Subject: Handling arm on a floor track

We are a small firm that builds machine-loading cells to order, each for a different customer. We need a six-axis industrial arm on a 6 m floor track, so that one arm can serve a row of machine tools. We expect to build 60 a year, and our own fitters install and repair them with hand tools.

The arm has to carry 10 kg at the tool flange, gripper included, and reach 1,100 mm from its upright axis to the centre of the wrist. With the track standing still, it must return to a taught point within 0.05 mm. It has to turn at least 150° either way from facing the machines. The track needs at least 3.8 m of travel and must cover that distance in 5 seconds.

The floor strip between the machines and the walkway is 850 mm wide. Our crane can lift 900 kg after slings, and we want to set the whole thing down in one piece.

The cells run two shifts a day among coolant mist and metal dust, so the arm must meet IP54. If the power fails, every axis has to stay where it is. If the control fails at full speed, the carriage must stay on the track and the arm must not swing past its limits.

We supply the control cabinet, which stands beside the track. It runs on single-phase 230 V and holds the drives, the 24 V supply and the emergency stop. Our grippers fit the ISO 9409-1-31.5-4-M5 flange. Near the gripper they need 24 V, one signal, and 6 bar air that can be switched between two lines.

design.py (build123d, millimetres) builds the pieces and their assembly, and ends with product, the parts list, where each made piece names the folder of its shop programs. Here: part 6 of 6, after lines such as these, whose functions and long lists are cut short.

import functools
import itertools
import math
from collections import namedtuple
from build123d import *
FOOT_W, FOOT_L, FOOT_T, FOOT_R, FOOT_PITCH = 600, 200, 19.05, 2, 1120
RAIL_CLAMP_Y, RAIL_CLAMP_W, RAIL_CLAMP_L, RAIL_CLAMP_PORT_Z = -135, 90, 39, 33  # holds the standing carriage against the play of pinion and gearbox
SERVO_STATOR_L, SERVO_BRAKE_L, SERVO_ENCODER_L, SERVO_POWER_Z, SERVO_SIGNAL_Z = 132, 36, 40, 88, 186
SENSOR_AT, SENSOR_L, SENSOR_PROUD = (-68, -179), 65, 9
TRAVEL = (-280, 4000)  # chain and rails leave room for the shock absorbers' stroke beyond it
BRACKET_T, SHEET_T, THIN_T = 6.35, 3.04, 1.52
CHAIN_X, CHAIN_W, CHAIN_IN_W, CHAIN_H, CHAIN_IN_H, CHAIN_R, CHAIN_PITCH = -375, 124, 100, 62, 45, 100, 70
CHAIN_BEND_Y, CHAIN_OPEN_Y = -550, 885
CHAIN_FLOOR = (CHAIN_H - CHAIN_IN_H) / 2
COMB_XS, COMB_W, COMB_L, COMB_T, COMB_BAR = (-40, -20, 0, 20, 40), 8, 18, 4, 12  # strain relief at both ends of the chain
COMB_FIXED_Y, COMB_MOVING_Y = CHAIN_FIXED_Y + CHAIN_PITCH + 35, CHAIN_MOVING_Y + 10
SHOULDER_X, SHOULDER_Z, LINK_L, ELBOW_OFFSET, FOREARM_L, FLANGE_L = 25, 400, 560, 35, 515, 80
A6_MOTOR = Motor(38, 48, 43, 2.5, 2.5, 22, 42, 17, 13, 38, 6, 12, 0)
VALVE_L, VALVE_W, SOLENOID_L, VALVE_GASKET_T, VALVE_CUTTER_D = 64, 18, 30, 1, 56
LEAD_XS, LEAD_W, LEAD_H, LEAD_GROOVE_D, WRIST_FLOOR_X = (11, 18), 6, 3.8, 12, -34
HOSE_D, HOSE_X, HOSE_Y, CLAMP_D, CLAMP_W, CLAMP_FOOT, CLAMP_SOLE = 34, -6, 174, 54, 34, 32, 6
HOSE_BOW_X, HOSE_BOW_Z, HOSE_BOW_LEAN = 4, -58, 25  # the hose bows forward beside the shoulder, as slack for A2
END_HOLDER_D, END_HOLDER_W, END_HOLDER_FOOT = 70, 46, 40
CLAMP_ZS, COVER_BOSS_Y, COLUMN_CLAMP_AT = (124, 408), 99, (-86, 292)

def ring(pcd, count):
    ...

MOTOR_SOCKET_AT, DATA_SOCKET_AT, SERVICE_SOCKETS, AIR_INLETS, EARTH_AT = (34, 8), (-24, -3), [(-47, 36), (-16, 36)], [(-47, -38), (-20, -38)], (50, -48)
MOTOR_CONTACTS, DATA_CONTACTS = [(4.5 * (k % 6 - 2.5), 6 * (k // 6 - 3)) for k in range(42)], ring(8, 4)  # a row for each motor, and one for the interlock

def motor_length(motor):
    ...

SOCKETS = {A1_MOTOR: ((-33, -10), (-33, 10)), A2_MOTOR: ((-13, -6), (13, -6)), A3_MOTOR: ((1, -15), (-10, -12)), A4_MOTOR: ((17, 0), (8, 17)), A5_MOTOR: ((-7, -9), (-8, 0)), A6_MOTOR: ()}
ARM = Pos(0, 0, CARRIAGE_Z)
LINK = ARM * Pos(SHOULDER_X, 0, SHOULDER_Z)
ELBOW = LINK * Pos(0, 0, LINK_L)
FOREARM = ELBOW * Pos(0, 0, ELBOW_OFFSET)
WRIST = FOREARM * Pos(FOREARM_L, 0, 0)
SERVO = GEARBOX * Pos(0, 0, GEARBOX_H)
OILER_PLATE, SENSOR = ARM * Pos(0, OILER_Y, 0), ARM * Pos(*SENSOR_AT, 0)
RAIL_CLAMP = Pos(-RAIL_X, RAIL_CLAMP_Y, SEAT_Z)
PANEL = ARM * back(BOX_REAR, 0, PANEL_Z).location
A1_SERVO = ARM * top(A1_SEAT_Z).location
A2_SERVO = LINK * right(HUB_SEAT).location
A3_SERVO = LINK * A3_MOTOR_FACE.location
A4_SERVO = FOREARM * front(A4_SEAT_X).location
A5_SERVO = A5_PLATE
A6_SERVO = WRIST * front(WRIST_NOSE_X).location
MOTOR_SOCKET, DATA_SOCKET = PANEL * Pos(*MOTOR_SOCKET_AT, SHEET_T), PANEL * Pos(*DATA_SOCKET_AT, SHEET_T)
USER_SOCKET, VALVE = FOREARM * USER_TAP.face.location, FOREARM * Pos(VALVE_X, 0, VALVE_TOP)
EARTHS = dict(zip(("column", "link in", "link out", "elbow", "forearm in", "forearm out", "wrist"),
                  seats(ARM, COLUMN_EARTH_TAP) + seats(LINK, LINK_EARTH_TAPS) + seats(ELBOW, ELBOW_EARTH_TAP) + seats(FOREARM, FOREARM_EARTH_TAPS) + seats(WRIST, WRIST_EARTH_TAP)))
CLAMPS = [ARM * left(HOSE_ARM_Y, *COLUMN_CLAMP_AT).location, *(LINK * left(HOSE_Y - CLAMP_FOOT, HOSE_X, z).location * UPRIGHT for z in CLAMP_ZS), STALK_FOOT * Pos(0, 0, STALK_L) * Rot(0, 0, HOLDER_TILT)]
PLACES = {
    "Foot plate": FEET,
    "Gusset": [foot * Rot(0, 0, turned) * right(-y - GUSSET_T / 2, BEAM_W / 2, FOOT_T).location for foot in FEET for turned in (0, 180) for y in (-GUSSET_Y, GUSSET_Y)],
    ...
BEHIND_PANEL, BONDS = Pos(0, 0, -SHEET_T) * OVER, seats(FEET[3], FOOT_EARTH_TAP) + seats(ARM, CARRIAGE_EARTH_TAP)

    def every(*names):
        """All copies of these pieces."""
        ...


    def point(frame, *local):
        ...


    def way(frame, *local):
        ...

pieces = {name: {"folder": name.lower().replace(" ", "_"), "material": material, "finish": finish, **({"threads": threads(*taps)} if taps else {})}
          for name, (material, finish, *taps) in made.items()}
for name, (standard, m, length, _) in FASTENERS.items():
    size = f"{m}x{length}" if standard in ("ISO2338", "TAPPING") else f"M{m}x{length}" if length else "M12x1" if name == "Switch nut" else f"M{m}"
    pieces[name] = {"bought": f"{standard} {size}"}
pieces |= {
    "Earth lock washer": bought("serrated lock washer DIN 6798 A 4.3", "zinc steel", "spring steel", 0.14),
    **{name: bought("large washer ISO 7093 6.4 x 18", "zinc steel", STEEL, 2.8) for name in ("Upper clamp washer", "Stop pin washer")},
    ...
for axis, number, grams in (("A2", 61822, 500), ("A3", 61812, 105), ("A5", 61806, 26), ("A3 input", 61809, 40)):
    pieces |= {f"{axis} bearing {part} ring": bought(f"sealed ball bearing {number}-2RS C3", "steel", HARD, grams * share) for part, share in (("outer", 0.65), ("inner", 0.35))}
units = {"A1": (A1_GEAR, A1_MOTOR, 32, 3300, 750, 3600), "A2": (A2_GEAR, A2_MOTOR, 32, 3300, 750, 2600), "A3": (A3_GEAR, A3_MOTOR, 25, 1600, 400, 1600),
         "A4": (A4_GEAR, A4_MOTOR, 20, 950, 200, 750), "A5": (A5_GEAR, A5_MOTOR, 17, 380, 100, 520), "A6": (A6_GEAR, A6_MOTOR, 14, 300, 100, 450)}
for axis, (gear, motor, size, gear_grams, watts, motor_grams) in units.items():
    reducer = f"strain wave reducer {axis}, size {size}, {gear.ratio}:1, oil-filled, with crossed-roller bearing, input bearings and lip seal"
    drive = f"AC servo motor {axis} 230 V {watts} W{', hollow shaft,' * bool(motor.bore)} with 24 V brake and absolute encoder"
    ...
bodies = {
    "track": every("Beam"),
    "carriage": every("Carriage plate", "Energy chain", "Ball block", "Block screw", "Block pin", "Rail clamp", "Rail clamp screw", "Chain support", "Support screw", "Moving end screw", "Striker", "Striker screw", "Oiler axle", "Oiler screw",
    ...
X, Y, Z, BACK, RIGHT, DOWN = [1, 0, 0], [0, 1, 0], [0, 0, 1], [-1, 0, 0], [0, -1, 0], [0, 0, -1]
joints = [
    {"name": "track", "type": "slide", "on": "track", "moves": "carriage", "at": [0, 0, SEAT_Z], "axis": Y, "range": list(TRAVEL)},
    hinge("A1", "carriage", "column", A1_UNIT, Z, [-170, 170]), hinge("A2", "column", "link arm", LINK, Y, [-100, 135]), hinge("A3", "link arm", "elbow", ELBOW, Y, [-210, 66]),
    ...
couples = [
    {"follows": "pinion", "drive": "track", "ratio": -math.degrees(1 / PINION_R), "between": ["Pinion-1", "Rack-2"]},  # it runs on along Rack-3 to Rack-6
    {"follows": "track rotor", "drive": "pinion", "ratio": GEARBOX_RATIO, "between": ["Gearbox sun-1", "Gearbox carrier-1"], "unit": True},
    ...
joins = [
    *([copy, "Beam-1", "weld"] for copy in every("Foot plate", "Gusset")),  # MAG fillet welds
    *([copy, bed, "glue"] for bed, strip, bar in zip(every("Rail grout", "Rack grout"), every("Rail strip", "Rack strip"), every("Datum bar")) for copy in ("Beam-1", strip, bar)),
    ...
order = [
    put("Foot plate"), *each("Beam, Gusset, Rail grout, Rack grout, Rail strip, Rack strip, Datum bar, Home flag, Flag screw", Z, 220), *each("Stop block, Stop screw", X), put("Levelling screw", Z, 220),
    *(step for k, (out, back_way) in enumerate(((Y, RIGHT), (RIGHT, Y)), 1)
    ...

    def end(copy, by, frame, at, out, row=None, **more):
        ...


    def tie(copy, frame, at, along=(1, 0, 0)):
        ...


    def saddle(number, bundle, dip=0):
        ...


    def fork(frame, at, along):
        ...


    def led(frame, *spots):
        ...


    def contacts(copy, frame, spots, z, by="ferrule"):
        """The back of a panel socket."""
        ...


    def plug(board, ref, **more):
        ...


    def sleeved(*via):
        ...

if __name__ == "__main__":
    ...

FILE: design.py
    # Where the harnesses part: the plug pair, its body, frame and place, the way to the outer harness, and its row
    pairs = {"power1": ("Micro-Fit 2x3", "carriage", ARM, (-114, -48, 52), (0.86, 0, -0.51), Y),
             "power": ("Micro-Fit 2x9", "link arm", LINK, (10, 42, 340), Z, X), "signals": ("Micro-Fit 2x10", "link arm", LINK, (10, 29, 335), Z, X), "union": ("fitting", "link arm", LINK, (-12, 42, 340), Z, X),
             "user": ("Micro-Fit 2x2", "forearm", FOREARM, (345, -12, -26), X, Z),
             "power6": ("Micro-Fit 2x3", "forearm", FOREARM, (362, 30, 17), X, Z), "encoder6": ("PicoBlade 5", "forearm", FOREARM, (362, 30, 5), X, Z)}

    def halves(other, side, *names, **more):
        """One harness's halves of plug pairs: side is -1 for the inner harness, 1 for the outer."""
        return {name: {"by": by, "body": body, "at": point(frame, *at), "out": [side * v for v in out], "row": row, "mates": f"{other}.{name}", **more}
                for name, (by, body, frame, at, out, row) in pairs.items() if name in names}

    # Each arm motor: where it lies, the gauge of its phases, their amps
    servos = dict(enumerate(((A1_SERVO, 20, 4), (A2_SERVO, 20, 4), (A3_SERVO, 22, 2.6), (A4_SERVO, 24, 1.6), (A5_SERVO, 24, 1), (A6_SERVO, 26, 1)), 1))

    def motor_plugs(*axes, **more):
        return {f"{name}{k}": end(f"A{k} encoder-1", by, servos[k][0], (*spot, -motor_length(units[f"A{k}"][1])), (0, 0, -1), (1, 0, 0), **more)
                for k in axes for name, by, spot in zip(("power", "encoder"), ("Micro-Fit 2x3", "JST GH 5"), SOCKETS[units[f"A{k}"][1]])}

    def cores(first, second, *kinds):
        """Wires between two ends, each given as its name and the pins before the first; kinds are (net, size and colour, amps)."""
        return [[net, f"{first[0]}.{first[1] + pin}", f"{second[0]}.{second[1] + pin}", f"{kind} PTFE flex", amps] for pin, (net, kind, amps) in enumerate(kinds, 1)]

    def power_wires(k, first, second):
        _, gauge, amps = servos[k]
        return cores(first, second, *((f"A{k}_{net}", f"AWG{gauge} {colour}", amps) for net, colour in zip("UVW", ("red", "white", "black"))),
                     (f"A{k}_PE", f"AWG{gauge} green-yellow", 0), (f"A{k}_BRAKE+", "AWG26 yellow", 0.4), (f"A{k}_BRAKE-", "AWG26 grey", 0.4))

    def encoder_supply(first, second):
        return cores(first, second, ("+5V", "AWG26 orange", 0.1), ("GND", "AWG26 blue", 0.1))

    def encoder_pair(k, first, second, mm2, d):
        """A miniature pair: thin-wall FEP cores and jacket, and a served screen."""
        nets = ((f"A{k}_DATA_A", "blue", 0.05), (f"A{k}_DATA_B", "violet", 0.05), ("GND", "grey", 0))  # the last is the screen's drain wire
        return {"kind": f"3x{mm2} screened twisted pair robot cable", "d": d, "from": first[0], "to": second[0],
                "cores": [[net, str(first[1] + pin), str(second[1] + pin), colour, amps] for pin, (net, colour, amps) in enumerate(nets, 3)]}

    def loom(power, encoders, wires=(), hose=(), pair=(0.05, 2)):
        """The wires and cables of a harness; power and encoders list an axis and its two ends."""
        return {"wires": [*(wire for line in power for wire in power_wires(*line)), *(wire for _, *both in encoders for wire in encoder_supply(*both)), *wires],
                "cables": [encoder_pair(*line, *pair) for line in encoders] + [{"kind": "PU hose 3x2", "d": 3, "from": a, "to": b} for a, b in hose]}

    def lug(spot, casting, out, **more):
        return {f"{spot} earth": end(f"{casting}-1", "ring M4", EARTHS[spot], (0, 0, 0), out, (0, 0, 1), **more)}

    def bond(*spots):
        return [["PE", f"{a} earth.1", f"{b} earth.1", "AWG18 green-yellow PTFE flex", 0] for a, b in zip(spots, spots[1:])]

    # Over each joint the cores run loose and greased, with no sleeve, so that each twists by itself. The thickest, a 2 mm pair, bears 900 degrees a metre;
    # on their axes alone, A1 asks 730 of it and A4 700. Both inner harnesses are drawn in and changed with only covers off.
    TOOL_LINES = (("+24V_FUSED", "AWG24 brown", 1.5), ("VALVE", "AWG24 violet", 0.05), ("GND", "AWG24 blue", 1.5), ("USER_IN", "AWG26 black", 0.01))
    arm_harness = {
        "name": "Arm", "after": "Tie screw-5",
        "ends": {"motors": contacts("Motor socket-1", MOTOR_SOCKET, MOTOR_CONTACTS[:36], -12), "tool": plug("Interface", "J3", keyed="red housing"),
                 **{f"read{k}": plug("Feedback", f"J{k}", keyed="numbered sleeves and stepped lengths") for k in range(2, 7)},
                 "plate earth": end("Connector plate-1", "ring M4", PANEL, (*EARTH_AT, 0), (0, 1, 0), (0, 0, -1)),
                 "air in": end("Air inlet-1", "fitting", PLACES["Air inlet"][0], (0, 0, -12), (0, 0, -1)),
                 **lug("column", "Column", (0, -1, 0), mm2=2.5), **lug("link in", "Link arm", (0, 1, 0)),
                 **halves("A1 power", -1, "power1"), **motor_plugs(2, 3), **halves("Forearm", -1, "power", "signals", "union")},
        **loom([(k, ("motors", 6 * k - 6), (f"power{k}", 0) if k < 4 else ("power", 6 * k - 24)) for k in range(1, 7)],
               [(k, (f"read{k}", 0), (f"encoder{k}", 0) if k < 4 else ("signals", 5 * k - 20)) for k in range(2, 7)],
               [*cores(("tool", 0), ("signals", 15), *TOOL_LINES), *bond("plate", "column", "link in")],
               [("air in", "union")]),
        "holds": {"neck": fork(ARM, (-118, -32, 54), (1, -0.1, 0)), "reads": fork(ARM, (-140, -8, 66), (-0.2, -1, -0.4)), "base": saddle(1, 11), "column": saddle(2, 11),
                  "shoulder": saddle(7, 10, 0.5), "link": fork(LINK, (0, 32, 265), Z), "motor3": fork(LINK, (-24, 42, 355), (-0.1, 0.1, 1))},
        "runs": [
            ["motors", 120, "neck"], ["motors", 80, "power1"], ["plate earth", 130, "neck"], ["air in", 125, "neck"], ["tool", 105, "reads"], ["reads", 36, "neck", 43, "base"],
            *([f"read{k}", length, "reads"] for k, length in enumerate((55, 47, 45, 47, 54), 2)),
            ["base", 490, *led(ARM, (-88, 32, 38), (-50, 26, 20), (-12, 6, 20), (0, 0, 45), (0, 0, 262), (0, 25, 280), (0, 75, 265)), "column"], ["column", 40, "column earth"],
            ["column", 180, *led(LINK, (-18, 100, -50), (-4, 116, -18), (0, 100, 0), (0, 70, -6)), "shoulder"],
            ["shoulder", 70, *led(LINK, (-12, 60, 20), (-20, 64, 2)), "power2"], ["shoulder", 110, *led(LINK, (14, 56, 30), (28, 68, 12), (17, 62, -6)), "encoder2"],
            sleeved("shoulder", 280, *led(LINK, (0, 44, 32), (0, 32, 46), (0, 14, 80)), "link"),
            ["link", 75, "power"], ["link", 65, "signals"], ["link", 80, "union"], sleeved("link", 97, "motor3"), ["motor3", 115, *led(LINK, (-24, 60, 410), (-28, 74, 440)), "link in earth"],
            ["motor3", 90, *led(LINK, (-18, 54, 385), (-6, 68, 398)), "power3"], ["motor3", 105, *led(LINK, (-20, 54, 392), (-8, 68, 412)), "encoder3"],
        ],
    }

    forearm_harness = {
        "name": "Forearm", "after": "Tie screw-5",
        "ends": {**halves("Arm", 1, "power", "signals", "union"), **motor_plugs(4), **motor_plugs(5, fitted_in_place=True),
                 **halves("Wrist", -1, "power6", "encoder6", fitted_in_place=True), **halves("User", -1, "user", fitted_in_place=True),
                 "valve": end("Valve block-1", "JST PH 2", VALVE, (SOLENOID_L, 0, -27), (1, 0, 0), (0, 1, 0), fitted_in_place=True),
                 "air": end("Valve block-1", "fitting", VALVE, (VALVE_L / 2, 0, -12), (1, 0, 0)),
                 **lug("link out", "Link arm", (1, -0.3, 0)), **lug("elbow", "Elbow housing", (0, 1, 0), mm2=2.5), **lug("forearm in", "Forearm", (-1, 0, 0))},
        **loom([(k, ("power", 6 * k - 24), (f"power{k}", 0)) for k in (4, 5, 6)], [(k, ("signals", 5 * k - 20), (f"encoder{k}", 0)) for k in (4, 5, 6)],
               [*(wire for pin, line in enumerate(TOOL_LINES) for wire in cores(("signals", 15 + pin), ("valve" if line[0] == "VALVE" else "user", pin), line)),
                *cores(("user", 0), ("valve", 0), ("+24V_FUSED", "AWG24 red", 0.05)), *bond("link out", "elbow", "forearm in")], [("union", "air")]),
        "holds": {"window": fork(LINK, (18, 60, 408), (0, 0.5, 1)), "tine": saddle(3, 8.5), "elbow": saddle(4, 8.5), "valves": saddle(6, 7.5), "front": fork(FOREARM, (295, 0, 0), X),
                  "motor5": fork(FOREARM, (340, 28, -12), (1, 0.4, 0))},
        "runs": [
            ["power", 68, "window"], ["signals", 78, "window"], ["union", 82, "window"], sleeved("window", 72, *led(LINK, (20, 74, 436)), "tine"), ["tine", 60, "link out earth"],
            ["tine", 265, *led(ELBOW, (12, 92, -35), (0, 90, -4), (0, 60, 0), (-15, 20, -3), (-45, 0, 12)), "elbow"],
            ["elbow", 70, "power4"], ["elbow", 75, "encoder4"], ["elbow", 60, "elbow earth"],
            ["elbow", 280, *led(FOREARM, (58, 0, 0), (170, 0, 0)), "valves"], ["valves", 32, "front"],
            ["front", 32, "valve"], ["front", 55, "user"], ["front", 95, *led(FOREARM, (322, 2, 16)), "air"], ["front", 75, "power6"], ["front", 80, "encoder6"], ["front", 60, "motor5"],
            ["motor5", 75, *led(FOREARM, (375, 42, -12)), "power5"], ["motor5", 75, *led(FOREARM, (372, 42, -5)), "encoder5"], ["motor5", 95, *led(FOREARM, (385, 42, -22)), "forearm in earth"],
        ],
    }
    # The A1 motor's sockets face the floor of the base: its two leads are plugged on the bench, go down with it, and are drawn under the web into the neck
    a1_plugs = motor_plugs(1, after="A1 motor screw-4")
    a1_leads = [
        {"name": "A1 power", "after": "@A1 drive", "ends": {"motor": a1_plugs["power1"], **halves("Arm", 1, "power1")}, **loom([(1, ("power1", 0), ("motor", 0))], []),
         "runs": [sleeved("power1", 120, *led(ARM, (-80, -42, 38), (-45, -18, 45)), "motor")]},
        {"name": "A1 encoder", "after": "@A1 drive", "ends": {"motor": a1_plugs["encoder1"], "read1": plug("Feedback", "J1", keyed="numbered sleeves and stepped lengths")},
         **loom([], [(1, ("read1", 0), ("motor", 0))]), "runs": [sleeved("read1", 175, *led(ARM, (-120, 42, 58), (-85, 50, 36), (-45, 20, 48)), "motor")]},
    ]
    # The wrist's leads lie coiled in its bearing while it slides into the fork; their screened pair is a finer one, for the bend under the cover
    wrist_leads = {
        "name": "Wrist", "after": "Tie screw-5", **loom([(6, ("motor", 0), ("power6", 0))], [(6, ("motor", 6), ("encoder6", 0))], bond("forearm out", "wrist"), pair=(0.035, 1.5)),
        "ends": {"motor": end("A6 stator-1", "lead", WRIST, (LEAD_XS[0], A6_MOTOR.w / 2 + 2, 0), (-1, 0, 0),
                              pins={str(k + 1): point(WRIST, LEAD_XS[0], A6_MOTOR.w / 2 + 1.2 + 0.9 * (k // 4), k % 4 - 1.5) for k in range(11)}),
                 **halves("Forearm", 1, "power6", "encoder6"), **lug("forearm out", "Forearm", (-1, 0, 0)), **lug("wrist", "Wrist body", (1, 0, 0), after="Wrist body-1")},
        "holds": {"boss": fork(WRIST, (4, 21.7, 0), (-1, 0.2, 0)), "cover": saddle(5, 4.5), "split": fork(FOREARM, (412, 44, 9), (1, 0.1, -0.2))},
        "runs": [["motor", 7, "boss"], {"via": ["wrist earth", 42, *led(WRIST, (-20, 21, 0), (-8, 20.3, 0)), "boss"], "dressed": True},
                 ["boss", 122, *led(WRIST, (-2, 34, 0), (-8, 47, 2), (-32, 49, 8)), "cover", 35, "split"],
                 ["split", 47, "power6"], ["split", 55, "encoder6"], ["split", 22, "forearm out earth"]],
    }
    interlock = {"name": "Interlock", "after": "Socket screw-1", "runs": [["out", 45, "back"]], "wires": [["LOOP_OUT>LOOP_BACK", "out.1", "back.1", "AWG20 orange PTFE", 0.05]],
                 "ends": {name: end("Motor socket-1", "ferrule", MOTOR_SOCKET, (*MOTOR_CONTACTS[pin - 1], -12), (0, 0, -1)) for name, pin in (("out", 37), ("back", 42))}}
    user_leads = {
        "name": "User", "after": "Tie screw-5", "runs": [["socket", 135, *led(FOREARM, (305, -16, 18), (365, -14, 4)), "user"]],
        "ends": {"socket": contacts("User socket-1", USER_SOCKET, ring(5, 4), -8, "lead"), **halves("Forearm", 1, "user")},
        "wires": [[net, f"socket.{pin}", f"user.{pin}", kind, amps] for pin, (net, kind, amps) in enumerate(TOOL_LINES, 1) if net != "VALVE"],
    }

    def patch(name, first, second, length, nets, amps, gauge=24, pins=range(1, 7)):
        """A short twisted lead in the connector box; pins are those that its nets take at the second end."""
        colours = ("red", "black", "blue", "violet", "yellow", "white")
        return {"name": name, "after": "Tie screw-5", "ends": {"a": first, "b": second}, "runs": [{"via": ["a", length, "b"], "cover": "twisted"}],
                "wires": [[net, f"a.{k + 1}", f"b.{pins[k]}", f"AWG{gauge} {colours[k]} PTFE", amps if k < 2 else 0.05] for k, net in enumerate(nets)]}

    BUS, LINK_BUS = ([supply, "GND", "BUS_A", "BUS_B"] for supply in ("+24V", "+24V_LINK"))
    M12_PINS = (1, 3, 4, 2)  # M12 A-coded, IEC 61076-2-101: +24 V on 1 and 0 V on 3, as on the user socket; bus A on 4 and B on 2
    patches = [patch("Data", plug("Interface", "J1"), contacts("Data socket-1", DATA_SOCKET, DATA_CONTACTS, -10), 135, BUS, 2, 20), patch("Link", plug("Interface", "J2"), plug("Feedback", "J7"), 55, LINK_BUS + ["VALVE_ON", "SENSE"], 0.4),
               *(patch(name, plug("Feedback", ref, keyed="both carry the same bus"), contacts(f"Service socket-{k + 1}", PLACES["Service socket"][k], ring(5, 4), -8, "solder"), 150, LINK_BUS, 0.1, pins=M12_PINS)
                 for k, (name, ref) in enumerate((("Probe", "J8"), ("Service", "J9"))))]

    def trailing(name, tooth, across, branches, cables):
        """A lane of the energy chain, tied to one tooth of the comb at each end; it goes on along the tray to the cabinet."""
        x, y, z, tail = COMB_XS[tooth], COMB_L + 3, CHAIN_FLOOR + across / 2, 60
        folded = round(COMB_FIXED_Y + COMB_MOVING_Y + 2 * (y - CHAIN_BEND_Y) + math.pi * CHAIN_R)
        bend = [point(comb, x, CHAIN_BEND_Y - comb.position.Y, z) for comb in PLACES["Tie comb"]]
        return {"name": name, "ends": {"cabinet": {"by": "open", "at": point(PLACES["Tie comb"][0], x, y + tail, z), "out": RIGHT}, **{key: socket for key, (socket, *_) in branches.items()}},
                "holds": {key: tie(f"Tie comb-{k + 1}", PLACES["Tie comb"][k], (x, y, z), RIGHT) for k, key in enumerate(("fixed", "moving"))},
                "runs": [{"via": ["cabinet", tail, "fixed"], "in": "Middle tray-1"}, {"via": ["fixed", folded, *bend, "moving"], "chain": True, "in": "Energy chain-1"},
                         *(["moving", length, *led(ARM, *spots), key] for key, (_, length, *spots) in branches.items())],
                "cables": [{"from": "cabinet", "to": key, **cable} for key, cable in zip(itertools.cycle(branches), cables)]}

    def cable(kind, d, *lines, pins=range(1, 9)):
        """Its lines are (net, colour, amps)."""
        return {"kind": kind, "d": d, **({"cores": [[net, net, str(pin), colour, amps] for pin, (net, colour, amps) in zip(pins, lines)]} if lines else {})}

    def motor_cable(half, loop):
        """Three motors and one side of the interlock. Two such cables bend round 88 mm, where one for all six would need 113."""
        lines = [(net, kind.split()[1], amps) for k in range(3) for net, _, _, kind, amps in power_wires(3 * half + k + 1, ("cabinet", 0), ("motors", 0))]
        return cable("20x0.5 screened chain cable", 11.7, *lines, (loop, "orange", 0.05), pins=[*range(18 * half + 1, 18 * half + 19), 37 + 5 * half])

    def servo_plug(copy, by, reach, z):
        return end(copy, by, SERVO, (-reach, 0, z), (-1, 0, 0), (0, 0, 1), exit=Y)

    lanes = [
        trailing("Air and earth", 0, 8.8, {"air": (end("Air inlet-1", "fitting", PLACES["Air inlet"][0], (0, 0, 15), (0, 0, 1)), 440, (-370, -80, 35)),
                                           "earth": (end("Carriage plate-1", "ring M6", BONDS[1], (0, 0, 0), (-1, 0, 0), (0, 0, 1)), 300, (-390, -200, 10), (-280, -170, 6)),
                                           "clamp": (end("Rail clamp-1", "fitting", RAIL_CLAMP, (-RAIL_CLAMP_W / 2, 0, RAIL_CLAMP_PORT_Z), (-1, 0, 0), keyed="blue hose"), 380, (-385, -185, 14), (-250, -137, -28))},
                 [cable("PU hose 4x2.5", 4), cable("1x4 chain cable", 4.2, ("PE", "green-yellow", 0)), cable("PU hose 4x2.5", 4)]),
        trailing("Arm data", 1, 10.4, {"data": (end("Data socket-1", "M17 4", DATA_SOCKET, (0, 0, 16), (0, 0, 1), (1, 0, 0)), 415, (-370, -60, 60)),
                                    "earth": (end("Connector plate-1", "ring M4", PANEL, (*EARTH_AT, SHEET_T), (1, 0, 0), (0, 0, 1)), 335, (-380, -240, 12), (-225, -130, 25))},
                 [cable("4x0.5 screened chain cable", 6.2, *((net, colour, 2 if k < 2 else 0.05) for k, (net, colour) in enumerate(zip(BUS, ("brown", "blue", "green", "yellow"))))),
                  cable("1x4 chain cable", 4.2, ("PE", "green-yellow", 0))]),
        trailing("Arm motors", 2, 23.4, {"motors": (end("Motor socket-1", "heavy-duty 42", MOTOR_SOCKET, (0, 0, 18), (0, 0, 1), (0, 1, 0), amps=10), 360, (-368, -110, 75))},
                 [motor_cable(0, "LOOP_OUT"), motor_cable(1, "LOOP_BACK")]),
        trailing("Servo signals", 3, 9.6, {"encoder": (servo_plug("Track encoder-1", "M17 8", 72, SERVO_SIGNAL_Z), 540, (-320, -220, 45), (-170, -215, 220)),
                                         "home": (end("Home switch-1", "lead", SENSOR, (0, 0, SENSOR_PROUD), (0, 0, 1)), 400, (-310, -205, 14), (-110, -175, 35))},
                 [cable("4x0.25 screened chain cable", 5.3, ("TRACK_5V", "red", 0.15), ("TRACK_0V", "black", 0.15), ("TRACK_DATA_A", "blue", 0.05), ("TRACK_DATA_B", "violet", 0.05)),
                  cable("3x0.25 chain cable", 4.3, ("+24V", "brown", 0.02), ("HOME", "black", 0.01), ("GND", "blue", 0.02))]),
        trailing("Servo power", 4, 13.3, {"power": (servo_plug("Track motor-1", "M23 4", 94, SERVO_POWER_Z), 410, (-295, -230, 45), (-180, -230, 160)),
                                        "brake": (servo_plug("Track brake-1", "M12 2", 84, SERVO_STATOR_L + SERVO_BRAKE_L / 2), 480, (-305, -225, 50), (-165, -222, 200))},
                 [cable("4x1.5 screened chain cable", 8.5, ("TRACK_U", "red", 9), ("TRACK_V", "white", 9), ("TRACK_W", "black", 9), ("PE", "green-yellow", 0)),
                  cable("2x0.5 chain cable", 4.8, ("TRACK_BRAKE+", "brown", 0.9), ("TRACK_BRAKE-", "blue", 0.9))]),
    ]
    track_earth = {"name": "Track earth", "runs": [["cabinet", 282, *led(BONDS[0], (-100, -8, 4)), "foot"]], "wires": [["PE", "cabinet.1", "foot.1", "6 mm2 green-yellow"]],
                   "ends": {"cabinet": {"by": "open", "at": point(BONDS[0], -290, -8, 3 - FOOT_T), "out": X}, "foot": end("Foot plate-4", "ring M6", BONDS[0], (0, 0, 0), (-1, 0, 0), (0, 0, 1))}}
    harnesses = [arm_harness, forearm_harness, *a1_leads, wrist_leads, interlock, user_leads, *patches, *lanes, track_earth]
    # The dress pack's empty conduit, for the lines of the user's tool. Drawn without its corrugation
    conduit = [["column", point(CLAMPS[0], -CLAMP_W / 2, 0, CLAMP_FOOT), X], ["column", point(CLAMPS[0], CLAMP_W / 2, 0, CLAMP_FOOT), X],
               ["link arm", point(LINK, HOSE_BOW_X, HOSE_Y, HOSE_BOW_Z), way(Rot(0, HOSE_BOW_LEAN, 0), 0, 0, 1)],
               *(["link arm", point(LINK, HOSE_X, HOSE_Y, z), Z] for z in (CLAMP_ZS[0] - CLAMP_W, CLAMP_ZS[1] + CLAMP_W)),
               ["elbow", point(ELBOW, -10, HOSE_Y, 60), Z], ["elbow", point(ELBOW, 42, HOSE_Y, 116), X],
               *(["elbow", point(CLAMPS[3], x, 0, END_HOLDER_FOOT), way(CLAMPS[3], 1, 0, 0)] for x in (-END_HOLDER_W / 2, END_HOLDER_W / 2))]

    product = {
        "name": "Six-axis industrial arm on a linear floor track",
        "yearly": 60,
        "pieces": pieces, "bodies": bodies, "joins": joins, "joints": joints, "couples": couples, "order": order,
        "stops": [{"joint": "track", "at": end, "between": ["Striker-1", f"Buffer rod-{k + 1}"]} for k, end in enumerate(TRAVEL)],
        # Rated: the motor's torque x ratio x 0.72 to 0.75 (track: 0.95), within the gear's permissible average torque (size 32: 281 N m); peak: the gear's limit (track: the motor's)
        "drives": [{"joint": "track", "by": ["Track motor-1", "Track rotor-1"], "rated": 1200, "peak": 3100, "speed": 1000, "brake": True},
                   *({"joint": axis, "by": [f"{axis} stator-1", f"{axis} rotor-1"], "rated": rated, "peak": peak, "speed": speed, "brake": True}
                     for axis, rated, peak, speed in (("A1", 178, 433, 300), ("A2", 275, 484, 225), ("A3", 110, 217, 225), ("A4", 36, 74, 381), ("A5", 22, 37, 311), ("A6", 14, 30, 492)))],
        "harnesses": harnesses, "cables": [{"d": HOSE_D, "finish": "black plastic", "through": conduit}],
        "tools": [{"on": "Tool flange-1", "at": point(WRIST, FLANGE_L, 0, 0), "payload_kg": 10}],
        "stands": False, "mounted": every("Foot plate"),
        "show": [{"move": {"track": 400, "A1": 35, "A2": 35, "A3": -10, "A5": 65}, "seconds": 1.5},
                 {"move": {"A2": 58, "A3": -8, "A5": 40, "A6": 180}, "seconds": 0.8},
                 {"move": {"track": 1000, "A1": -60, "A2": 10, "A3": -25, "A4": 90, "A5": 60, "A6": -90}, "seconds": 2},
                 {"move": {"A1": -25, "A2": 50, "A3": -5, "A4": 0, "A5": 45, "A6": 0}, "seconds": 0.9},
                 {"move": {"track": 0, "A1": 0, "A2": 0, "A3": 0, "A5": 0}, "seconds": 2.4}],
        "spec": {"grams": 800000, "volts": 230, "ip": 54},  # the mass is an estimate: 54 kg of arm, the rest track; IP54 holds for the arm, while rack and rails lie open
    }
